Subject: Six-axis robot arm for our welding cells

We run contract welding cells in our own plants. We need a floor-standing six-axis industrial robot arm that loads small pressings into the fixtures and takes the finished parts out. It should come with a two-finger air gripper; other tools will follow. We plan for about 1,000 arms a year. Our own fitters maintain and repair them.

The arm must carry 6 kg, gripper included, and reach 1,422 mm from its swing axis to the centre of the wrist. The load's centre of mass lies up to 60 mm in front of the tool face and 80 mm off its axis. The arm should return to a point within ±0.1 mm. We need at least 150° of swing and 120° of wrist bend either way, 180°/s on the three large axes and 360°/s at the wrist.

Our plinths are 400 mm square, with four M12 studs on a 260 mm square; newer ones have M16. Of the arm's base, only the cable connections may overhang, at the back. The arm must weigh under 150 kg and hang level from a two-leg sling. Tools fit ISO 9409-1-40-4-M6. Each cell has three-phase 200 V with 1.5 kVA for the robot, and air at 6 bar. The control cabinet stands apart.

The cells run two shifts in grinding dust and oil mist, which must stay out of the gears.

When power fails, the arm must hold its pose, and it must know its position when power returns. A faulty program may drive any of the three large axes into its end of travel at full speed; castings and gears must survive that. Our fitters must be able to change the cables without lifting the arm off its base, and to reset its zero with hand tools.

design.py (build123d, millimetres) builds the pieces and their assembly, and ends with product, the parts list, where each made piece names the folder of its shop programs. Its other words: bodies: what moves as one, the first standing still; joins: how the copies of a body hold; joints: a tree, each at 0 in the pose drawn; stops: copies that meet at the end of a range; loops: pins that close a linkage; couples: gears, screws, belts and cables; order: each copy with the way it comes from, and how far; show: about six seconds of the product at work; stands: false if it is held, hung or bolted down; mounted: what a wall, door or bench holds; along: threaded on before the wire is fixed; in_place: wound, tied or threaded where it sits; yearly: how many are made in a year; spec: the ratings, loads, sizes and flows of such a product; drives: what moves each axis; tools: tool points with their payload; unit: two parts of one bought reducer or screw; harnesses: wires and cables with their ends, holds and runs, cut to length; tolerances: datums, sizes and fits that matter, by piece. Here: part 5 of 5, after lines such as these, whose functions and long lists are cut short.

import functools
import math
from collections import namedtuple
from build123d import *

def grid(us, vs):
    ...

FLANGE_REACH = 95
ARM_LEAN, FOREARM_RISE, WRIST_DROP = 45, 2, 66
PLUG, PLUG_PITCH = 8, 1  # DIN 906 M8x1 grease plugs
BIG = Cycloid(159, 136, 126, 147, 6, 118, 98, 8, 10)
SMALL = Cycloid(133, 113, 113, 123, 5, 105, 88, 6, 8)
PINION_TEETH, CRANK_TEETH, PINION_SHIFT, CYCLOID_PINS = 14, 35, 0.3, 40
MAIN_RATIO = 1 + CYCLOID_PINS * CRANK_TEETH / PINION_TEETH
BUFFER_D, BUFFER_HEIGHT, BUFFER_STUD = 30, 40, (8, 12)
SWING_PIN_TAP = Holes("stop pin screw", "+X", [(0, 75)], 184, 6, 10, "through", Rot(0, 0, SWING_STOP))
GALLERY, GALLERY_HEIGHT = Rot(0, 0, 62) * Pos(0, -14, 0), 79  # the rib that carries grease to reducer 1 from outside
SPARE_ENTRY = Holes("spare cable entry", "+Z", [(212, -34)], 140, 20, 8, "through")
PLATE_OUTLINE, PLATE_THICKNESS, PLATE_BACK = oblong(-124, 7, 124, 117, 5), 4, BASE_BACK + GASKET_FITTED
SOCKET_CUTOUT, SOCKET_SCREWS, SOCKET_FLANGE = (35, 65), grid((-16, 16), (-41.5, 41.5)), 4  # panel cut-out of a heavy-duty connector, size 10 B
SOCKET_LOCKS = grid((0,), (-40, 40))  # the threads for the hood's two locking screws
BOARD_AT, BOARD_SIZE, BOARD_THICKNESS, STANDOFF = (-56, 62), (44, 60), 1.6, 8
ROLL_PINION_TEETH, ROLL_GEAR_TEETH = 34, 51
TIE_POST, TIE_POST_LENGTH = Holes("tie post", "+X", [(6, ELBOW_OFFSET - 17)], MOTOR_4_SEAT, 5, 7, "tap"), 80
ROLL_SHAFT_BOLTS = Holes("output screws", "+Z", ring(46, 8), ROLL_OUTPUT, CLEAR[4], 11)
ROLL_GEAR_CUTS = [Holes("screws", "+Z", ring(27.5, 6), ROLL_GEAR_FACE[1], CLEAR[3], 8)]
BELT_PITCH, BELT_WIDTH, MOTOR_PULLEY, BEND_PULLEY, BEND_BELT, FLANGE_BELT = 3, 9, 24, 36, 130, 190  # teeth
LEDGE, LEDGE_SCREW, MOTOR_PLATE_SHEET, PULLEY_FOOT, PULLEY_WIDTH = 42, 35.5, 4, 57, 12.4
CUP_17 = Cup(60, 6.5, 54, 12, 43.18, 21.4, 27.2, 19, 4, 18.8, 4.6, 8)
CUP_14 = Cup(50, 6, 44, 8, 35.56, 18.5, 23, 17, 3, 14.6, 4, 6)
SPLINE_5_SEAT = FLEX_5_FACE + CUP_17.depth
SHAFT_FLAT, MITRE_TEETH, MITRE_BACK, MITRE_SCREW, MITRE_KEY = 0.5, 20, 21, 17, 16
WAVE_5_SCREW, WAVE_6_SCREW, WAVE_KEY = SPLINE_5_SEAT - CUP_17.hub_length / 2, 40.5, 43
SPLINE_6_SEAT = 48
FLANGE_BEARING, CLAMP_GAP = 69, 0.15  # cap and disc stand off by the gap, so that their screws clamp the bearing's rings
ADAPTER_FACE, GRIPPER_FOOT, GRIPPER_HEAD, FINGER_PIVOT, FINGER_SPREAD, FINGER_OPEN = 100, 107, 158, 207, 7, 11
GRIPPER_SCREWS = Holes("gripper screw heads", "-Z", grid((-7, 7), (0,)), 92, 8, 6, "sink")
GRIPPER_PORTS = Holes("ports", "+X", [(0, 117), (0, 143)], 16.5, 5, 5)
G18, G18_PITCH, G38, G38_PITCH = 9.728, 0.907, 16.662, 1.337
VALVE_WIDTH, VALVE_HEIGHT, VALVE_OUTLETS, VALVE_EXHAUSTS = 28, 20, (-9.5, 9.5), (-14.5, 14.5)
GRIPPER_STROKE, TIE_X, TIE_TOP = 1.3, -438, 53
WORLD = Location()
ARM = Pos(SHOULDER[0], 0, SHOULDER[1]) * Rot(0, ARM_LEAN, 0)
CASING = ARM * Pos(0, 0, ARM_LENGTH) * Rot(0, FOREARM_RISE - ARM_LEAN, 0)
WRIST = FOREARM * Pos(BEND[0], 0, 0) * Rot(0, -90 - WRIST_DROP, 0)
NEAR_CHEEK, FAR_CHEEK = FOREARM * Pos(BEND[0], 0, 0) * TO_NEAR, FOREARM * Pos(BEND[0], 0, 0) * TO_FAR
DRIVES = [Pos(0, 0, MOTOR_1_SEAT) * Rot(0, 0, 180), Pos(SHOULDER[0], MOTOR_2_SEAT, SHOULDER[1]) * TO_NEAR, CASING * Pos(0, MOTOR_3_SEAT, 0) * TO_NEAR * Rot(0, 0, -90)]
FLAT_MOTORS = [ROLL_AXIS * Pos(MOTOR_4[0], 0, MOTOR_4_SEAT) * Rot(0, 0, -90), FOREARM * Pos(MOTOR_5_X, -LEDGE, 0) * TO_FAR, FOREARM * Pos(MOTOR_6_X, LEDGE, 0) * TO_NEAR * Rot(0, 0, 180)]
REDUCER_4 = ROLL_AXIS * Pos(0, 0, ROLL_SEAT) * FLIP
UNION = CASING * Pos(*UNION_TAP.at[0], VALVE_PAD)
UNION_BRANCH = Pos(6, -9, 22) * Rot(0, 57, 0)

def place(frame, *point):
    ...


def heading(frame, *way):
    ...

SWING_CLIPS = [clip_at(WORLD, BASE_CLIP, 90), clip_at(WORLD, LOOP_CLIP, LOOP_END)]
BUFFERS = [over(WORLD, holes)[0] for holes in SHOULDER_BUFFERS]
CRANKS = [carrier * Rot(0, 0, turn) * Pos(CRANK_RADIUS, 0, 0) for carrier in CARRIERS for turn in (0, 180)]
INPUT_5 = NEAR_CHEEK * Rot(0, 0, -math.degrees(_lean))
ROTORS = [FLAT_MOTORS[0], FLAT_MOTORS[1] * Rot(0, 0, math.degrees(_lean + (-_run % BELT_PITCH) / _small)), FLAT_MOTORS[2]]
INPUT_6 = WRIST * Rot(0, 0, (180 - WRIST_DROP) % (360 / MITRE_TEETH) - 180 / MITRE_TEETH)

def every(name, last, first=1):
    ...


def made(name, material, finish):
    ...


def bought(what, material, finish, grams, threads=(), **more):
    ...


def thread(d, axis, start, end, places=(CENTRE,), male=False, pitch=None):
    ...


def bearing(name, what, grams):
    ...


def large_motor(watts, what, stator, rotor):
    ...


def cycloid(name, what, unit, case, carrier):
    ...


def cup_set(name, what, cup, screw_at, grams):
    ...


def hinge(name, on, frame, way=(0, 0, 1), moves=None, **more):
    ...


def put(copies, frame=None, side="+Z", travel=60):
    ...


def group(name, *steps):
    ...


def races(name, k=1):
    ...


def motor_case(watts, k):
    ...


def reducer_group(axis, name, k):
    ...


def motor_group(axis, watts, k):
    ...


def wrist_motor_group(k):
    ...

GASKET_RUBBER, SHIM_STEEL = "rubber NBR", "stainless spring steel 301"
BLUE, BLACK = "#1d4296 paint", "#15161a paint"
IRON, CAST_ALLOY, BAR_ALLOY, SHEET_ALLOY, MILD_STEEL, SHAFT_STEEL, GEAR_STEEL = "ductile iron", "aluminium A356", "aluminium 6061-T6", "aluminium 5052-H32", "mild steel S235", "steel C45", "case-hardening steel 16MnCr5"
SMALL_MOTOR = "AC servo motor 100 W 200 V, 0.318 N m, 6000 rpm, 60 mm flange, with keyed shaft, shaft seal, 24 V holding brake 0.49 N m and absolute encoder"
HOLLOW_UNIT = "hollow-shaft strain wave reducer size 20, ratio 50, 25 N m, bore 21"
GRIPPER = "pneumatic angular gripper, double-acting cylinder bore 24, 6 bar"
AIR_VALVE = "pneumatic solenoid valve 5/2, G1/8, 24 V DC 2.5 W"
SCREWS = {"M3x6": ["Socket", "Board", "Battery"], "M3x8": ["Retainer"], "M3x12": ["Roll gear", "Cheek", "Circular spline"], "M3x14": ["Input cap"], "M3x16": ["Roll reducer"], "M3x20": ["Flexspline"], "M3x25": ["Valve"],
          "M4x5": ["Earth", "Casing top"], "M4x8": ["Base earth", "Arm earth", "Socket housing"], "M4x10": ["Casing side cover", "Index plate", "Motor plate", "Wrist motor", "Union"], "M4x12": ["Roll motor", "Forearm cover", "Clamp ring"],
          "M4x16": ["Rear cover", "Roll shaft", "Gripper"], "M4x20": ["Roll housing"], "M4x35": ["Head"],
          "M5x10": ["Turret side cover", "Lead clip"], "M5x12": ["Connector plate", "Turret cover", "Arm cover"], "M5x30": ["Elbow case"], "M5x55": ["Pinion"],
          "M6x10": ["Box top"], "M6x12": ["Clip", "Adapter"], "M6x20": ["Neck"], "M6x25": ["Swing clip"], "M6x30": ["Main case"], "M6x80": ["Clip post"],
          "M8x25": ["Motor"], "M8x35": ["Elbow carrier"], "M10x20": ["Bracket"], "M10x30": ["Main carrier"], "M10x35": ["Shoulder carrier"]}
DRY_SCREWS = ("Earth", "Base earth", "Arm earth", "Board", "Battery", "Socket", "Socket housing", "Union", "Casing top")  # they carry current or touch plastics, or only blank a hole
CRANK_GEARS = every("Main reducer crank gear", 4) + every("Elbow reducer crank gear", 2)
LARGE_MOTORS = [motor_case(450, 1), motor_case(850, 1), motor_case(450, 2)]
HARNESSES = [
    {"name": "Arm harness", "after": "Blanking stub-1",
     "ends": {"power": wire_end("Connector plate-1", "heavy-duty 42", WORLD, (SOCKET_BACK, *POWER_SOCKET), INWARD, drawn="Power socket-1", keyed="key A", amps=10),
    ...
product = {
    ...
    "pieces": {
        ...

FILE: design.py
        **made("Roll housing", BAR_ALLOY, BLUE), **made("Index plate", SHEET_ALLOY, BLUE), **made("Roll shaft", SHAFT_STEEL, "bright steel"), **made("Cable guide", "acetal (POM)", "white plastic"),
        **made("Roll gear", GEAR_STEEL, "bright steel"), **made("Roll pinion", GEAR_STEEL, "bright steel"),
        **made("Forearm", CAST_ALLOY, BLUE), **made("Forearm cover", CAST_ALLOY, BLUE), **made("Motor plate", MILD_STEEL, "zinc steel"),
        **made("Spline carrier", SHAFT_STEEL, "bright steel"), **made("Fork cheek", BAR_ALLOY, "aluminium"), **made("Input cap", BAR_ALLOY, "aluminium"), **made("Clamp ring", SHAFT_STEEL, "bright steel"),
        **made("Wave shaft", SHAFT_STEEL, "bright steel"), **made("Cross shaft", SHAFT_STEEL, "bright steel"), **made("Bevel shaft", SHAFT_STEEL, "bright steel"),
        **made("Wrist body", CAST_ALLOY, BLUE), **made("Bearing retainer", MILD_STEEL, "zinc steel"), **made("Flange housing", BAR_ALLOY, BLUE), **made("Flange cap", BAR_ALLOY, BLUE),
        **made("Tool flange", SHAFT_STEEL, "nickel"), **made("Bearing disc", SHAFT_STEEL, "bright steel"), **made("Flexspline washer", MILD_STEEL, "zinc steel"), **made("Gripper adapter", BAR_ALLOY, "aluminium"),
        **made("Anchor washer", SHAFT_STEEL, "zinc steel"), **made("Shoulder thrust ring", SHAFT_STEEL, "zinc steel"), **made("Elbow thrust ring", SHAFT_STEEL, "zinc steel"),
        **made("Connector gasket", GASKET_RUBBER, "black rubber"), **made("Rear cover gasket", GASKET_RUBBER, "black rubber"), **made("Forearm gasket", GASKET_RUBBER, "black rubber"),
        **made("Swing stop pin", MILD_STEEL, "zinc steel"), **made("Cheek shim", SHIM_STEEL, "bright steel"),
        **large_motor(450, "AC servo motor 450 W 200 V, 2.86 N m, 4000 rpm, 130 mm flange, with shaft seal, 24 V holding brake 4.5 N m and absolute encoder", 2200, 1300),
        **large_motor(850, "AC servo motor 850 W 200 V, 5.39 N m, 4000 rpm, 130 mm flange, with shaft seal, 24 V holding brake 12.7 N m and absolute encoder", 3300, 1900),
        "Motor 100 W": bought(SMALL_MOTOR, "aluminium", BLACK, 560), "Motor 100 W rotor": bought(SMALL_MOTOR, "steel", "bright steel", 160),
        **cycloid("Main", "two-stage cycloidal reducer size 42 with main bearings, 101 to 1, 412 N m, tilting moment 1660 N m", BIG, 2900, 3180),
        **cycloid("Elbow", "two-stage cycloidal reducer size 25 with main bearings, 101 to 1, 245 N m, tilting moment 784 N m", SMALL, 1500, 2080),
        "Roll reducer housing": bought(HOLLOW_UNIT, "alloy steel", "grey steel", 938),
        "Roll reducer output": bought(HOLLOW_UNIT, "bearing steel", "bright steel", 276, thread(4, "Z", 19, 12, ROLL_SHAFT_BOLTS.at)),
        "Roll reducer input": bought(HOLLOW_UNIT, "alloy steel", "bright steel", 120, thread(3, "Z", -31.5, -27, ROLL_GEAR_CUTS[0].at)),
        **cup_set("Bend", "strain wave reducer set size 17, cup type with two dowel holes and a keyed hub, ratio 50, 16 N m", CUP_17, WAVE_5_SCREW - SPLINE_5_SEAT, 150),
        **cup_set("Flange", "strain wave reducer set size 14, high-torque cup type with two dowel holes and a keyed hub, ratio 50, 7 N m", CUP_14, SPLINE_6_SEAT - WAVE_6_SCREW, 90),
        **bearing("Roll", "thin section bearing 80 x 100 x 10, radial, open, 12.7 kN", 150), **bearing("Bend", "thin section bearing 50 x 65 x 7, radial, sealed, 6.1 kN", 52),
        **bearing("Flange", "crossed roller bearing, bore 30, outside 55, 10 wide, 8.36 kN", 120),
        **bearing("Bevel", "sealed ball bearing 6901-2RS, 12 x 24 x 6, 2.9 kN", 11), **bearing("Wave shaft", "sealed flanged ball bearing F688-2RS, 8 x 16 x 5, 1.25 kN", 4.4), **bearing("Nose", "BEARING 684", 1),
        **{name: bought(f"NBR shaft seal {size} with garter spring", "rubber NBR", "black rubber", grams) for name, size, grams in (("Roll seal", "78 x 100 x 10", 47), ("Guide seal", "19 x 27 x 4", 2), ("Flange seal", "35 x 42 x 4", 3))},
        **{name: bought(f"timing pulley HTD 3M, {teeth} teeth, 9 mm belt, bore 8 with keyway, flanged, no hub", "aluminium 6061", "aluminium", grams, thread(3, "X", 4, teeth * BELT_PITCH / math.tau - 1.7, [(0, PULLEY_WIDTH / 2)]))
           for name, teeth, grams in (("Pulley", MOTOR_PULLEY, 11), ("Cross shaft pulley", MOTOR_PULLEY, 11), ("Bend pulley", BEND_PULLEY, 27))},

        **{name: bought(f"timing belt HTD 3M, 3 mm pitch, 9 wide, endless, {BELT_PITCH * teeth} long, {teeth} teeth", "rubber", "black rubber", grams, flexible=True) for name, teeth, grams in (("Bend belt", BEND_BELT, 8), ("Flange belt", FLANGE_BELT, 11))},
        "Mitre gear": bought("mitre bevel gear, module 1, 20 teeth, bore 8 with keyway, carburised and lapped", "case-hardened steel", "blackened steel", 18, thread(3, "X", 4, 8, [(0, MITRE_SCREW)])),
        "Shim": bought("shim ring DIN 988 8 x 14 x 1", "steel", "bright steel", 0.8), "Bend pulley spacer": bought("bearing spacer 8 x 10.5 x 2.5", "steel", "bright steel", 0.7),
        "Retaining ring": bought("single-turn flat-wire retaining ring for an 18 mm bore, 0.5 thick", "spring steel", "blackened steel", 0.25, flexible=True),
        **{f"{name} screw": {"bought": f"ISO4762 {size}" + " 12.9 with thread lock" * (name not in DRY_SCREWS), "finish": BLUE if name.endswith(("cover", "Box top", "Neck", "Roll housing", "Index plate", "Connector plate")) else "blackened steel"} for size, names in SCREWS.items() for name in names},
        "Set screw": {"bought": "ISO4026 M3x4 with thread lock"}, "Roll pinion set screw": {"bought": "ISO4026 M4x5 with thread lock"}, "Tool pin": {"bought": "ISO2338 6x12"},
        "Swing stop set screw": {"bought": "ISO4026 M6x10 with thread lock"}, "Flange pin": bought("hardened dowel pin 3 m6 x 18, ISO 8734", "hardened steel", "ground steel", 1),
        "Carrier pin": bought("locating pin 8 x 16, shank m6, diamond head g6", "hardened steel", "ground steel", 5.3),
        "Neck pin": {"bought": "ISO2338 6x12"}, "Vent screw": {"bought": "ISO4026 M4x4 with thread lock"}, "Swing clip nut": {"bought": "ISO4032 M6", "finish": "zinc steel"},
        "Flexspline pin": bought("hardened dowel pin 3 m6 x 10, ISO 8734", "hardened steel", "ground steel", 0.55), "Key": bought("parallel key DIN 6885 A 2 x 2 x 8", "steel C45", "bright steel", 0.24),
        "Anchor stud": {"bought": "ROD M12x50 10.9", "finish": "zinc steel"}, "Anchor nut": {"bought": "ISO4032 M12", "finish": "zinc steel"},
        "Motor O-ring": bought("O-ring 110 x 2, NBR 70", "rubber NBR", "black rubber", 1.4), "Roll motor O-ring": bought("O-ring 50 x 1.5, NBR 70", "rubber NBR", "black rubber", 0.4),
        "Main carrier washer": bought("hardened washer 10.5 x 18 x 1.6, 45 HRC", "hardened steel", "blackened steel", 2.1), "Elbow carrier washer": bought("hardened washer 8.4 x 15 x 1.6, 45 HRC", "hardened steel", "blackened steel", 1.5),
        "Main hub O-ring": bought("O-ring 12 x 1.5, NBR 70", "rubber NBR", "black rubber", 0.1), "Elbow hub O-ring": bought("O-ring 9.5 x 1.5, NBR 70", "rubber NBR", "black rubber", 0.08),
        "Grease plug": bought("screw plug DIN 906 M8x1, with thread sealant", "steel", BLUE, 2.5, thread(PLUG, "Z", 0, -PLUG, male=True, pitch=PLUG_PITCH)),
        "Stop buffer": bought("polyurethane stop buffer 30 x 40, 95 Shore A, on a steel plate with an M8 stud", "polyurethane", "#1d4296 plastic", 47, thread(BUFFER_STUD[0], "Z", 0, -BUFFER_STUD[1], male=True)),
        "Stop pin": bought("hardened pull dowel pin 16 p6 x 50", "hardened steel", "blackened steel", 74), "Stop sleeve": bought("polyurethane buffer bush 16 x 20 x 20, 95 Shore A", "polyurethane", "#1d4296 plastic", 2.7),
        "Swing stop sleeve": bought("polyurethane buffer bush 25 x 30 x 20, 95 Shore A", "polyurethane", "#1d4296 plastic", 5.3),
        "Entry plug": bought("blanking plug M20x1.5 with seal", "PA6", "black plastic", 5, thread(SPARE_ENTRY.d, "Z", 0, -6, male=True)),
        "Tie post": bought("hexagon standoff M5 x 80, male and female", "steel", "zinc steel", 34, thread(TIE_POST.d, "Z", 0, -6, male=True)),
        "Swing clip": bought("rubber-lined steel P-clip for 18 mm, M6", "steel", "zinc steel", 15),
        "Harness clip": bought("rubber-lined steel P-clip for 16 mm, M6", "steel", "zinc steel", 14), "Lead clip": bought("rubber-lined steel P-clip for 8 mm, M5", "steel", "zinc steel", 6),
        "Clip post": bought("round spacer 20 x 6.4 x 65", "aluminium 6061", BLUE, 50),
        "Turret grommet": bought("split grommet 20 x 30, 7 mm wall", "rubber NBR", "black rubber", 6), "Pocket grommet": bought("split grommet 13 x 27, 8 mm wall", "rubber NBR", "black rubber", 7),
        "Casing grommet": bought("split strain-relief grommet 12 x 24, 6 mm wall", "rubber NBR", "black rubber", 5),
        **{f"{name} socket": bought(f"42-pole insert 250 V 10 A, crimp contacts, key {key}, in a flush panel housing size 10 B with screw locking", "aluminium", "grey steel", 95, thread(5, "X", SOCKET_FLANGE, 0, SOCKET_LOCKS))
           for name, key in (("Power", "A"), ("Encoder", "B"))},
        "User socket": bought("round 17-pole panel socket, crimp contacts", "aluminium", "grey steel", 20),
        "Power plug": bought("servo power and brake plug, 6 poles, 250 V 20 A, keyed", "PA6-GF30", "black plastic", 12), "Encoder plug": bought("encoder plug, 8 poles, screened, keyed", "zinc", "dark grey steel", 18),
        "Air inlet": bought("bulkhead air inlet Rc3/8 to 6 mm push-in", "brass", "nickel", 48, thread(G38, "X", 5, -6, pitch=G38_PITCH) + thread(22, "X", 0, -12, male=True, pitch=1.5)),
        "Air inlet nut": bought("panel nut M22x1.5", "brass", "nickel", 10, thread(22, "Z", 0, 5, pitch=1.5)),
        "Earth washer": bought("serrated contact washer 4.3 x 8", "steel", "zinc steel", 0.2),
        "Standoff": bought("hexagon standoff M3 x 8, male and female", "brass", "nickel", 1.6, thread(3, "Z", 0, -PLATE_THICKNESS, male=True) + thread(3, "Z", STANDOFF, 2)),
        "Encoder battery": bought("primary lithium battery pack 3.6 V 5 Ah in its holder, fused, with lead", "ABS", "white plastic", 55),
        "Gripper cylinder": bought(GRIPPER, "aluminium", "aluminium", 190, thread(4, "Z", GRIPPER_FOOT, GRIPPER_FOOT + 9, GRIPPER_SCREWS.at) + thread(5, "X", GRIPPER_PORTS.level, GRIPPER_PORTS.level - 5, GRIPPER_PORTS.at)),
        "Gripper piston": bought(GRIPPER, "steel", "bright steel", 50), "Gripper finger": bought(GRIPPER, "hardened steel", "grey steel", 30),
        "Flow control": bought("one-way flow control elbow M5, 4 mm tube", "brass", "light grey plastic", 8, thread(5, "Z", 0, -4, male=True)),
        "Valve": bought(AIR_VALVE, "aluminium", "aluminium", 70, thread(G18, "Y", -VALVE_WIDTH / 2, 7 - VALVE_WIDTH / 2, grid((0, *VALVE_EXHAUSTS), (0,)), pitch=G18_PITCH)
                        + thread(G18, "Y", VALVE_WIDTH / 2, VALVE_WIDTH / 2 - 7, grid(VALVE_OUTLETS, (0,)), pitch=G18_PITCH)),
        "Valve coil": bought(AIR_VALVE, "PA6-GF30", "black plastic", 60),
        "Silencer": bought("sintered bronze silencer G1/8", "brass", "brass", 7, thread(G18, "Z", 0, -6, male=True, pitch=G18_PITCH)),
        "Push-in elbow": bought("push-in elbow G1/8, 6 mm tube", "brass", "nickel", 14, thread(G18, "Z", 0, -6, male=True, pitch=G18_PITCH)),
        "Push-in fitting": bought("straight push-in fitting G1/8, 4 mm tube", "brass", "nickel", 8, thread(G18, "Z", 0, -6, male=True, pitch=G18_PITCH)),
        "Y union": bought("push-in Y union 6 mm with fixing lug", "PBT", "light grey plastic", 12), "Blanking stub": bought("blanked 6 mm hose stub", "PA12", "black plastic", 4),
        "Hose tie": bought("cable tie 4.8 x 530", "PA6", "black plastic", 3, flexible=True),
    },
    "bodies": {
        "base": ["Base-1"],
        "turret": ["Turret-1", "Turret cover-1", "Turret side cover-1", "Shipping bracket-1", *every("Turret cover screw", 12), *every("Turret side cover screw", 4), *every("Bracket screw", 2),
                   *every("Main reducer case", 2), *every("Main case O-ring", 2), *every("Main case screw", 32), *motor_case(450, 1), *motor_case(850, 1), *every("Power plug", 2), *every("Encoder plug", 2),
                   *every("Motor screw", 8), *every("Motor O-ring", 2), "Turret grommet-1", *every("Stop buffer", 2), "Grease plug-3", "Grease plug-16", "Lead clip-1", "Lead clip screw-1",
                   "Swing clip-2", "Swing clip screw-1", "Swing clip nut-1", "Harness clip-1", "Clip screw-1"],
        "lower arm": ["Lower arm-1", "Arm cable cover-1", *every("Arm cover screw", 4), "Main reducer carrier-2", "Main carrier O-ring-2", *every("Shoulder carrier screw", 8), "Elbow reducer carrier-1", "Elbow carrier O-ring-1",
                      *every("Elbow carrier screw", 6), *every("Main carrier washer", 16, 9), *every("Elbow carrier washer", 6), "Stop pin-1", "Stop sleeve-1", *every("Grease plug", 5, 4), *every("Harness clip", 3, 2), *every("Clip screw", 3, 2),
                      "Shoulder thrust ring-1", "Elbow thrust ring-1", *every("Main hub O-ring", 16, 9), *every("Elbow hub O-ring", 6), *every("Carrier pin", 3, 2), "Earth washer-3", "Arm earth screw-1"],
        "casing": ["Elbow casing-1", "Casing rear cover-1", "Casing side cover-1", *every("Rear cover screw", 2), *every("Casing side cover screw", 3), "Casing grommet-1", "Elbow reducer case-1", "Elbow case O-ring-1",
                   *every("Elbow case screw", 16), *motor_case(450, 2), "Power plug-3", "Encoder plug-3", *every("Motor screw", 12, 9), "Motor O-ring-3", "Pocket grommet-1", *every("Grease plug", 10, 6), "Harness clip-4", "Clip post-1", "Clip post screw-1", "Lead clip-2", "Lead clip screw-2",
                   "Rear cover gasket-1", "Tie post-1", "Casing top screw-1", "Roll motor O-ring-1", "Motor 100 W-1", *every("Roll motor screw", 4), "Roll reducer housing-1", *every("Roll reducer screw", 12), "Guide seal-1", "Roll housing-1", *every("Roll housing screw", 6), "Roll bearing outer ring-1",
                   "Roll seal-1", "Index plate-1", *every("Index plate screw", 2), "Valve-1", "Valve coil-1", *every("Valve screw", 2), *every("Silencer", 2), "Push-in elbow-1", *every("Push-in fitting", 2), "Y union-1", "Union screw-1", "Blanking stub-1"],
        "forearm": ["Forearm-1", "Roll reducer output-1", "Roll shaft-1", *every("Roll shaft screw", 8), "Cable guide-1", "Roll bearing inner ring-1", *every("Neck screw", 6), *every("Forearm cover", 2), *every("Forearm cover screw", 12),
                    *every("Motor 100 W", 3, 2), *every("Motor plate", 2), *every("Motor plate screw", 8), *every("Wrist motor screw", 8), "Bend belt-1", "Flange belt-1", "Lead clip-3", "Lead clip screw-3", "Hose tie-1",
                    "Spline carrier-1", "Fork cheek-1", *every("Cheek screw", 16), *every("Bend bearing inner ring", 2), "Bend circular spline-1", "Input cap-1", *every("Input cap screw", 12),
                    "Wave shaft bearing outer ring-1", *every("Bevel bearing outer ring", 2), "Neck pin-1", *every("Forearm gasket", 2), "Vent screw-1", "Cheek shim-1", "Retaining ring-1"],
        "wrist": ["Wrist body-1", *every("Bend bearing outer ring", 2), "Bend flexspline-1", "Clamp ring-1", *every("Clamp ring screw", 6), "Nose bearing outer ring-1", *every("Bevel bearing outer ring", 4, 3), "Bearing retainer-1",
                  *every("Retainer screw", 3), "Flange housing-1", "Flange cap-1", *every("Head screw", 4), "Flange circular spline-1", *every("Circular spline screw", CUP_14.screws), "Flange bearing outer ring-1", "Flange seal-1",
                  *every("Grease plug", 15, 11), *every("Flexspline pin", 2)],
        "flange": ["Tool flange-1", "Flange flexspline-1", "Flange bearing inner ring-1", "Bearing disc-1", "Flexspline washer-1", *every("Flexspline screw", 6), "Gripper adapter-1", "Tool pin-1", *every("Adapter screw", 2),
                   *every("Gripper screw", 2), "Gripper cylinder-1", *every("Flow control", 2), *every("Flange pin", 2)],
        **{f"rotor {k}": [rotor, f"Input pinion-{k}", f"Pinion screw-{k}"] for k, rotor in enumerate(("Motor 450 W rotor-1", "Motor 850 W rotor-1", "Motor 450 W rotor-2"), 1)},
        **{f"crank {k}": [gear] for k, gear in enumerate(CRANK_GEARS, 1)},
        "rotor 4": ["Motor 100 W rotor-1", "Roll pinion-1", "Roll pinion set screw-1", "Key-9"],
        "input 4": ["Roll reducer input-1", "Roll gear-1", *every("Roll gear screw", 6)],
        "rotor 5": ["Motor 100 W rotor-2", "Pulley-1", "Set screw-1", "Key-1"],
        "input 5": ["Wave shaft-1", "Bend wave generator-1", "Bend pulley-1", "Bend pulley spacer-1", *every("Set screw", 4, 3), *every("Key", 4, 3), "Wave shaft bearing inner ring-1", "Nose bearing inner ring-1"],
        "rotor 6": ["Motor 100 W rotor-3", "Pulley-2", "Set screw-2", "Key-2"],
        "cross shaft": ["Cross shaft-1", "Cross shaft pulley-1", "Mitre gear-1", *every("Set screw", 6, 5), *every("Key", 6, 5), *every("Shim", 3), *every("Bevel bearing inner ring", 2)],
        "input 6": ["Bevel shaft-1", "Mitre gear-2", "Flange wave generator-1", *every("Set screw", 8, 7), *every("Key", 8, 7), "Shim-4", *every("Bevel bearing inner ring", 4, 3)],
        "piston": ["Gripper piston-1"], "finger 1": ["Gripper finger-1"], "finger 2": ["Gripper finger-2"],
    },
    "joins": [
        # The lip seals are sold oversize and drawn at the size of their bores; the stub is held by the union's collet
        *[[a, b, "press"] for a, b in (
            ("Guide seal-1", "Elbow casing-1"), ("Roll seal-1", "Roll housing-1"), ("Flange seal-1", "Flange cap-1"), ("Tool pin-1", "Tool flange-1"), ("Blanking stub-1", "Y union-1"),
            ("Roll bearing inner ring-1", "Roll shaft-1"), ("Wave shaft bearing inner ring-1", "Wave shaft-1"), ("Nose bearing outer ring-1", "Clamp ring-1"), ("Flange bearing outer ring-1", "Flange housing-1"),
            *zip(every("Bevel bearing inner ring", 4), ("Cross shaft-1", "Cross shaft-1", "Bevel shaft-1", "Bevel shaft-1")), *[(copy, "Wrist body-1") for copy in every("Bend bearing outer ring", 2) + every("Flexspline pin", 2)],
            *zip(every("Carrier pin", 3), ("Base-1", "Lower arm-1", "Lower arm-1")), *grid(every("Flange pin", 2), ("Tool flange-1", "Bearing disc-1")),
            ("Neck pin-1", "Roll shaft-1"), ("Stop pin-1", "Lower arm-1"), ("Stop sleeve-1", "Stop pin-1"), ("Swing stop sleeve-1", "Swing stop pin-1"))],
        *[[f"{plug} plug-{k}", part, "press"] for k, motor in enumerate(LARGE_MOTORS, 1) for plug, part in zip(("Power", "Encoder"), motor[1:])],  # each plug is locked by its own coupling nut
        ["Cable guide-1", "Roll shaft-1", "snap"], ["Retaining ring-1", "Input cap-1", "snap"], ["Hose tie-1", "Forearm cover-1", "tie"], ["Hose tie-1", "Forearm cover-2", "tie"],
    ],
    "joints": [
        hinge("swing", "base", WORLD, moves="turret", range=[-170, 170]),
        hinge("shoulder", "turret", ARM, (0, -1, 0), "lower arm", range=[ARM_LEAN - 90, ARM_LEAN + 155]),
        # With the shoulder past 90, the controller's interference zone keeps the folded forearm off turret and base
        hinge("elbow", "lower arm", CASING, (0, 1, 0), "casing", range=[ARM_LEAN - FOREARM_RISE - 85, ARM_LEAN - FOREARM_RISE + 160]),
        hinge("roll", "casing", REDUCER_4, moves="forearm", range=[-180, 180]),
        hinge("bend", "forearm", FAR_CHEEK, moves="wrist", range=[WRIST_DROP - 135, WRIST_DROP + 135]),
        hinge("twist", "wrist", WRIST * Pos(0, 0, FLANGE_BEARING), moves="flange", range=[-360, 360]),
        *[hinge(f"rotor {k}", on, drive) for k, (on, drive) in enumerate(zip(("turret", "turret", "casing", "casing", "forearm", "forearm"), DRIVES + FLAT_MOTORS), 1)],
        *[hinge(f"crank {k + 1}", ("base", "lower arm", "lower arm")[k // 2], crank * Pos(0, 0, -50)) for k, crank in enumerate(CRANKS)],
        hinge("input 4", "casing", REDUCER_4), hinge("input 5", "forearm", NEAR_CHEEK * Pos(0, 0, 50)), hinge("cross shaft", "wrist", FAR_CHEEK * Pos(0, 0, 40)), hinge("input 6", "wrist", WRIST * Pos(0, 0, 28)),
        {"name": "grip", "type": "slide", "on": "flange", "moves": "piston", "at": place(WRIST, 0, 0, 130), "axis": heading(WRIST, 0, 0, -1), "range": [0, GRIPPER_STROKE]},
        *[hinge(f"finger {k}", "flange", WRIST * Pos(hand * FINGER_SPREAD, 0, FINGER_PIVOT), (0, -hand, 0), range=[0, FINGER_OPEN]) for k, hand in ((1, 1), (2, -1))],
    ],
    "stops": [{"joint": "grip", "at": at, "between": ["Gripper piston-1", "Gripper cylinder-1"]} for at in (0, GRIPPER_STROKE)],
    "loops": [{"between": ["piston", f"finger {k}"], "type": "slot", "at": place(WRIST, 0, 0, FINGER_PIVOT), "axis": [0, 1, 0], "along": heading(WRIST, 1, 0, 0)} for k in (1, 2)],
    "couples": [
        *[{"follows": f"crank {2 * k + n + 1}", "drive": joint, "ratio": hand * CYCLOID_PINS, "between": [CRANK_GEARS[2 * k + n], output], "unit": True}
          for k, (joint, hand, output) in enumerate((("swing", 1, "Main reducer case-1"), ("shoulder", -1, "Main reducer carrier-2"), ("elbow", -1, "Elbow reducer case-1"))) for n in (0, 1)],
        *[{"follows": f"rotor {k + 1}", "drive": f"crank {2 * k + 1}", "ratio": -MAIN_RATIO / CYCLOID_PINS, "between": [f"Input pinion-{k + 1}", CRANK_GEARS[2 * k]]} for k in range(3)],
        {"follows": "input 4", "drive": "roll", "ratio": -50, "between": ["Roll reducer input-1", "Roll reducer output-1"], "unit": True},
        {"follows": "rotor 4", "drive": "input 4", "ratio": ROLL_GEAR_TEETH / ROLL_PINION_TEETH, "between": ["Roll pinion-1", "Roll gear-1"]},
        {"follows": "input 5", "drive": "bend", "ratio": 50, "between": ["Bend wave generator-1", "Bend flexspline-1"], "unit": True},
        {"follows": "rotor 5", "drive": "input 5", "between": ["Pulley-1", "Bend pulley-1"], "belt": "Bend belt-1"},
        {"follows": "input 6", "drive": "twist", "ratio": -50, "between": ["Flange wave generator-1", "Flange flexspline-1"], "unit": True},
        {"follows": "cross shaft", "drive": "input 6", "ratio": -1, "between": ["Mitre gear-1", "Mitre gear-2"]},
        {"follows": "rotor 6", "drive": "cross shaft", "between": ["Pulley-2", "Cross shaft pulley-1"], "belt": "Flange belt-1"},
    ],
    "drives": [
        {"joint": "swing", "by": ["Motor 450 W stator-1", "Motor 450 W rotor-1"], "rated": 230, "peak": 720, "speed": 220, "brake": True},
        {"joint": "shoulder", "by": ["Motor 850 W stator-1", "Motor 850 W rotor-1"], "rated": 412, "peak": 1029, "speed": 200, "brake": True},
        {"joint": "elbow", "by": ["Motor 450 W stator-2", "Motor 450 W rotor-2"], "rated": 230, "peak": 612, "speed": 220, "brake": True},
        {"joint": "roll", "by": ["Motor 100 W-1", "Motor 100 W rotor-1"], "rated": 16, "peak": 50, "speed": 410, "brake": True},
        {"joint": "bend", "by": ["Motor 100 W-2", "Motor 100 W rotor-2"], "rated": 16, "peak": 34, "speed": 410, "brake": True},
        {"joint": "twist", "by": ["Motor 100 W-3", "Motor 100 W rotor-3"], "rated": 6.9, "peak": 18, "speed": 610, "brake": True, "with": "bend"},
        {"joint": "grip", "by": ["Gripper cylinder-1", "Gripper piston-1"], "rated": 200, "peak": 240, "speed": 20},
    ],
    "tools": [{"on": "Tool flange-1", "at": place(WRIST, 0, 0, FLANGE_REACH), "payload_kg": 6}],
    "tolerances": {"together": [["Tool flange", "Bearing disc"]]},  # their pin holes are reamed through both, in a ring that lines up their journals
    "harnesses": HARNESSES,
    "order": [
        put("Base-1"), put(["Carrier pin-1", "Entry plug-1", *every("Box top screw", 2), *every("Main hub O-ring", 8)], WORLD, "+Z", 100), put("Grease plug-17", GALLERY, "+X"),
        put("Swing stop pin-1", WORLD, "+Z", 110), put("Swing stop sleeve-1", WORLD), put("Swing stop set screw-1", SWING_PIN_TAP.frame, "+X"),
        put("Earth washer-2", WORLD, "+X", 190), put("Base earth screw-1", WORLD, "+X", 190),
        reducer_group(1, "Main", 1),
        group("turret", put("Turret-1"), put("@reducer 1", WORLD, "-Z"), put(every("Main case screw", 16), WORLD, "-Z"),
              put("Stop buffer-1", BUFFERS[0], travel=30), put("Stop buffer-2", BUFFERS[1], travel=30), put("Grease plug-16", WORLD, "+Y")),
        put("@turret", WORLD, "+Z", 100), put(every("Main carrier washer", 8), WORLD, "-Z", 110), put(every("Main carrier screw", 8) + every("Grease plug", 2), WORLD, "-Z", 110),
        motor_group(1, 450, 1), {"put": ["@motor 1"], "path": [[0, 0, 74], [15, 0, 10], [20, 0, 4], [0, 0, 400]]}, put(every("Motor screw", 4), WORLD, "+Z", 160),
        reducer_group(2, "Main", 2), put("@reducer 2", WORLD, "+Y", 150), put(every("Main case screw", 32, 17), WORLD, "+Y", 150),
        group("lower arm", put("Lower arm-1"), put([*every("Carrier pin", 3, 2), "Stop pin-1", *every("Main hub O-ring", 16, 9), *every("Elbow hub O-ring", 6)], WORLD, "-Y"), put("Stop sleeve-1", WORLD, "-Y"), put(every("Grease plug", 5, 4), WORLD, "+Y", 100)),
        put("@lower arm", WORLD, "+Y", 140), put("Shoulder thrust ring-1", WORLD, "+Y", 100), put(every("Main carrier washer", 16, 9), WORLD, "+Y", 100), put(every("Shoulder carrier screw", 8), WORLD, "+Y", 100),
        motor_group(2, 850, 1), put("@motor 2", WORLD, "-Y", 180), put(every("Motor screw", 8, 5), WORLD, "-Y", 190), put("Grease plug-3", WORLD),
        reducer_group(3, "Elbow", 1),
        group("roll shaft", put("Roll shaft-1"), put(races("Roll"), CASING, "-X"), put("Neck pin-1", CASING, "-X")),
        group("roll housing", put("Roll housing-1"), put("Index plate-1", WORLD, "-Y"), put(every("Index plate screw", 2), WORLD, "-Y")),
        group("reducer 4", put(["Roll reducer housing-1", "Roll reducer output-1", "Roll reducer input-1"]), put("Roll gear-1", CASING, "+X"), put(every("Roll gear screw", 6), CASING, "+X")),
        group("motor 4", put(["Motor 100 W-1", "Motor 100 W rotor-1"]), put("Roll motor O-ring-1", CASING, "-X"), put("Key-9", ROTORS[0], "+Y"), put("Roll pinion-1", CASING, "-X"), put("Roll pinion set screw-1", ROTORS[0], "+X")),
        group("casing", put("Elbow casing-1"), put("@reducer 3", WORLD, "+Y", 140), put(every("Elbow case screw", 16), WORLD, "+Y", 120),
              put("Guide seal-1", CASING, "+X", 100), put("@reducer 4", CASING, "-X", 170), put(every("Roll reducer screw", 12), CASING, "-X", 130),
              put("@roll shaft", CASING, "-X", 110), put(every("Roll shaft screw", 8), CASING, "-X", 120), put("Cable guide-1", CASING, "-X", 190),
              put("@roll housing", CASING, "-X"), put(every("Roll housing screw", 6), CASING, "-X"), put("Roll seal-1", CASING, "-X"), put("Grease plug-6", WORLD, "-Y"), put("Grease plug-7", CASING, "+X"),
              put(every("Grease plug", 10, 8), WORLD, "+Y"), put("Tie post-1", CASING, "+X", 100), put("Casing top screw-1", CASING)),
        put("@casing", WORLD, "-Y", 150), put("Elbow thrust ring-1", WORLD, "+Y", 100), put(every("Elbow carrier washer", 6), WORLD, "+Y", 100), put(every("Elbow carrier screw", 6), WORLD, "+Y", 100),
        motor_group(3, 450, 2), put("@motor 3", WORLD, "-Y", 150), put(every("Motor screw", 12, 9), WORLD, "-Y", 170),
        put("@motor 4", CASING, "+X", 120), put(every("Roll motor screw", 4), CASING, "+X", 100),
        group("bevel shaft", put("Bevel shaft-1"), put(races("Bevel", 4), WRIST, "-Z"), put(races("Bevel", 3), WRIST, "-Z"), put("Shim-4", WRIST, "-Z"), put("Key-7", INPUT_6, "+Y"), put("Key-8", INPUT_6, "+Y"), put("Mitre gear-2", WRIST, "-Z"), put("Set screw-7", INPUT_6, "+X")),
        group("head", put("Flange housing-1"), put(races("Flange"), WRIST), put("Flange cap-1", WRIST), put("Flange seal-1", WRIST), put("Tool flange-1", WRIST), put("Tool pin-1", WRIST),
              put("Bearing disc-1", WRIST, "-Z"), put(["Flange flexspline-1", "Flange circular spline-1"], WRIST, "-Z"), put(every("Flange pin", 2), WRIST, "-Z"), put("Flexspline washer-1", WRIST, "-Z"),
              put(every("Flexspline screw", 6) + every("Circular spline screw", CUP_14.screws), WRIST, "-Z")),
        group("wrist", put("Wrist body-1"), put("@bevel shaft", WRIST), put("Bearing retainer-1", WRIST), put(every("Retainer screw", 3), WRIST),
              group("wave generator 6", put("Flange wave generator-1"), put("Set screw-8", INPUT_6, "+X")), put("@wave generator 6", WRIST), put("@head", WRIST), put(every("Head screw", 4), WRIST),
              put(races("Bend"), WORLD, "-Y"), put(races("Bend", 2), WORLD, "+Y"), put(every("Grease plug", 13, 11), WRIST, "+X"), put(every("Grease plug", 15, 14), WRIST, "-X")),
        group("cheek", put("Cross shaft-1"), put(races("Bevel"), WORLD, "+Y"), put("Fork cheek-1", WORLD, "+Y"), put(races("Bevel", 2), WORLD, "+Y"), put("Shim-3", WORLD, "-Y"), put("Key-6", FAR_CHEEK, "+Y"),
              put("Mitre gear-1", WORLD, "-Y"), put("Set screw-6", FAR_CHEEK, "+X"), put("Cheek shim-1", WORLD, "-Y")),
        group("input cap", put("Input cap-1"), put(races("Wave shaft"), WORLD, "-Y"), put("Retaining ring-1", WORLD, "-Y"), put("Vent screw-1", WORLD, "-Y")),
        group("input 5", put("Wave shaft-1"), put("Key-4", INPUT_5, "+Y"), put("Bend wave generator-1", WORLD, "+Y"), put("Set screw-4", INPUT_5, "+X"), put("@input cap", WORLD, "-Y")),
        wrist_motor_group(1), wrist_motor_group(2),
        group("forearm", put("Forearm-1"), put("@wrist", WRIST, "+Z", 110), put("Spline carrier-1", WORLD, "-Y"), put("@cheek", WORLD, "+Y"), put(every("Cheek screw", 8), WORLD, "-Y"), put(every("Cheek screw", 16, 9), WORLD, "+Y"),
              put("Bend flexspline-1", WORLD, "-Y"), put(every("Flexspline pin", 2), WORLD, "-Y"),
              group("clamp ring", put("Clamp ring-1"), put(races("Nose"), WORLD, "-Y")), put("@clamp ring", WORLD, "-Y"), put(every("Clamp ring screw", 6), WORLD, "-Y"),
              put("Bend circular spline-1", WORLD, "-Y"), put("@input 5", WORLD, "-Y"), put(every("Input cap screw", 12), WORLD, "-Y"),
              put("Bend pulley spacer-1", WORLD, "-Y"), put("Key-3", INPUT_5, "+Y", 20), put("Bend pulley-1", WORLD, "-Y"), put("Set screw-3", INPUT_5, "+X", 20),
              put("Shim-1", WORLD, "+Y"), put("Shim-2", WORLD, "+Y"), put("Key-5", FAR_CHEEK, "+Y", 20), put("Cross shaft pulley-1", WORLD, "+Y"), put("Set screw-5", FAR_CHEEK, "+X", 20),
              put("@motor 5", WORLD, "-Y", 110), put("@motor 6", WORLD, "+Y", 110), put("Bend belt-1", WORLD, "-Y", 30), put("Flange belt-1", WORLD, "+Y", 30),
              put(every("Motor plate screw", 4), WORLD, "-Y"), put(every("Motor plate screw", 8, 5), WORLD, "+Y")),
        put("@forearm", CASING, "-X"),
        *[{"put": screws, "path": [[25 * v for v in heading(CASING, -1, 0, 0)], [0, out, 0]]} for screws, out in ((["Neck screw-1", "Neck screw-2", "Neck screw-6"], 70), (every("Neck screw", 5, 3), -70))],
        group("gripper", put(["Gripper cylinder-1", "Gripper piston-1", *every("Gripper finger", 2)]), put("Gripper adapter-1", WRIST, "-Z"), put(every("Gripper screw", 2), WRIST, "-Z")),
        put("@gripper", WRIST), put(every("Adapter screw", 2), WRIST, "+Z", 160), put(every("Flow control", 2), WRIST, "+X"),
        group("valve", put(["Valve-1", "Valve coil-1"]), put(every("Silencer", 2), WORLD, "-Y"), put("Push-in elbow-1", WORLD, "-Y"), put(every("Push-in fitting", 2), WORLD, "+Y")),
        put("@valve", CASING), put("Y union-1", CASING), put([*every("Valve screw", 2), "Union screw-1"], CASING), put("Blanking stub-1", UNION * UNION_BRANCH),
        # The harnesses go in now, the arm's through the base's connector opening; then the plugs are mated and the split grommets and the clips are closed round them
        {"put": ["Power plug-1", "Encoder plug-1"], "path": [[-8, 0, 0], [0, 80, 0], [55, 0, 0], [0, 0, 130], [250, 0, 0]]},
        *[put([f"Power plug-{k}", f"Encoder plug-{k}"], DRIVES[k - 1], "+X", 20) for k in (2, 3)],
        {"put": ["Swing clip-1"], "path": [[20, 0, 0], [0, 0, 25], [160, 0, 0]]}, put("Clip screw-4", SWING_CLIPS[0], travel=180),
        {"put": ["Swing clip-2"], "path": [[0, 0, -70], [180, 0, 0]]}, put("Swing clip screw-1", WORLD, "+Z", 120), {"put": ["Swing clip nut-1"], "path": [[0, 0, -70], [180, 0, 0]]},
        put("Turret grommet-1", WORLD, "-X"), put("Lead clip-1", WORLD, "+Z", 200), put("Lead clip screw-1", WORLD, "+Z", 200),
        put(["Clip post-1", "Casing grommet-1", "Pocket grommet-1", "Earth washer-3"], WORLD, "+Y", 80), put(every("Harness clip", 4), WORLD, "+Y"), put([*every("Clip screw", 3), "Clip post screw-1", "Arm earth screw-1"], WORLD, "+Y", 110),
        put(every("Lead clip", 3, 2), WORLD, "-Y"), put(every("Lead clip screw", 3, 2), WORLD, "-Y"),
        group("connector plate", put("Connector plate-1"), put(["Power socket-1", "Encoder socket-1", "User socket-1", "Air inlet-1"], WORLD, "+X"), put(every("Socket screw", 4) + every("Socket housing screw", 8), WORLD, "+X"),
              put(["Air inlet nut-1", "Encoder battery-1", "Earth washer-1", *every("Standoff", 4)], WORLD, "-X"), put("Battery board-1", WORLD, "-X"), put([*every("Board screw", 4), *every("Battery screw", 2), "Earth screw-1"], WORLD, "-X"),
              put("Connector gasket-1", WORLD, "-X")),
        put("@connector plate", WORLD, "+X"), put(every("Connector plate screw", 6), WORLD, "+X"),
        put("Turret cover-1", WORLD), put(every("Turret cover screw", 12), WORLD),
        put("Forearm gasket-1", WORLD, "-Y"), put("Forearm gasket-2", WORLD, "+Y"), put("Rear cover gasket-1", CASING, "+X"),
        put(["Turret side cover-1", "Casing side cover-1", "Forearm cover-1"], WORLD, "-Y"), put(every("Turret side cover screw", 4) + every("Casing side cover screw", 3) + every("Forearm cover screw", 6), WORLD, "-Y"),
        put(["Arm cable cover-1", "Forearm cover-2"], WORLD, "+Y"), put(every("Arm cover screw", 4) + every("Forearm cover screw", 12, 7), WORLD, "+Y"),
        put("Casing rear cover-1", CASING, "+X"), put(every("Rear cover screw", 2), CASING, "+X"), {"put": ["Hose tie-1"], "in_place": "tied"},
        put("Shipping bracket-1", WORLD, "+Z", 30), put(every("Bracket screw", 2), WORLD, "+Z", 40),
        # The studs are set in the floor first and the robot is lowered over them; only what stands above the floor is drawn
        *[{"put": [f"Anchor {part}-{k}", f"Anchor {part}-{k + 2}"], "path": [[0, 0, 46], [0, out, 0]]} for part in ("stud", "washer", "nut") for k, out in ((1, -100), (2, 100))],
    ],
    "show": [
        {"move": {"swing": 50, "shoulder": 80, "elbow": 35, "bend": 21}, "seconds": 1.3},
        {"move": {"shoulder": 100, "elbow": 37, "bend": 39, "twist": 60}, "seconds": 0.7},
        {"move": {"grip": GRIPPER_STROKE}, "seconds": 0.3},
        {"move": {"swing": 0, "shoulder": 45, "elbow": 65, "roll": 70, "bend": 110, "twist": 0}, "seconds": 1.2},
        {"move": {"swing": -120, "shoulder": 90, "elbow": 45, "roll": 0, "bend": 21, "twist": -60}, "seconds": 1.4},
        {"move": {"grip": 0}, "seconds": 0.3},
        {"move": {"swing": 0, "shoulder": 0, "elbow": 0, "bend": 0, "twist": 0}, "seconds": 1.3},
    ],
    "stands": False,
    "mounted": ["Base-1", *every("Anchor stud", 4)],
    "spec": {"grams": 130000 + 2600, "volts": 200, "watts": 1500, "mates": [["Tool flange-1", "PCD 40"], ["Base-1", "holes 260"]]},  # the arm, plus gripper, valve and shipping bracket; the rating is 1.5 kVA
}
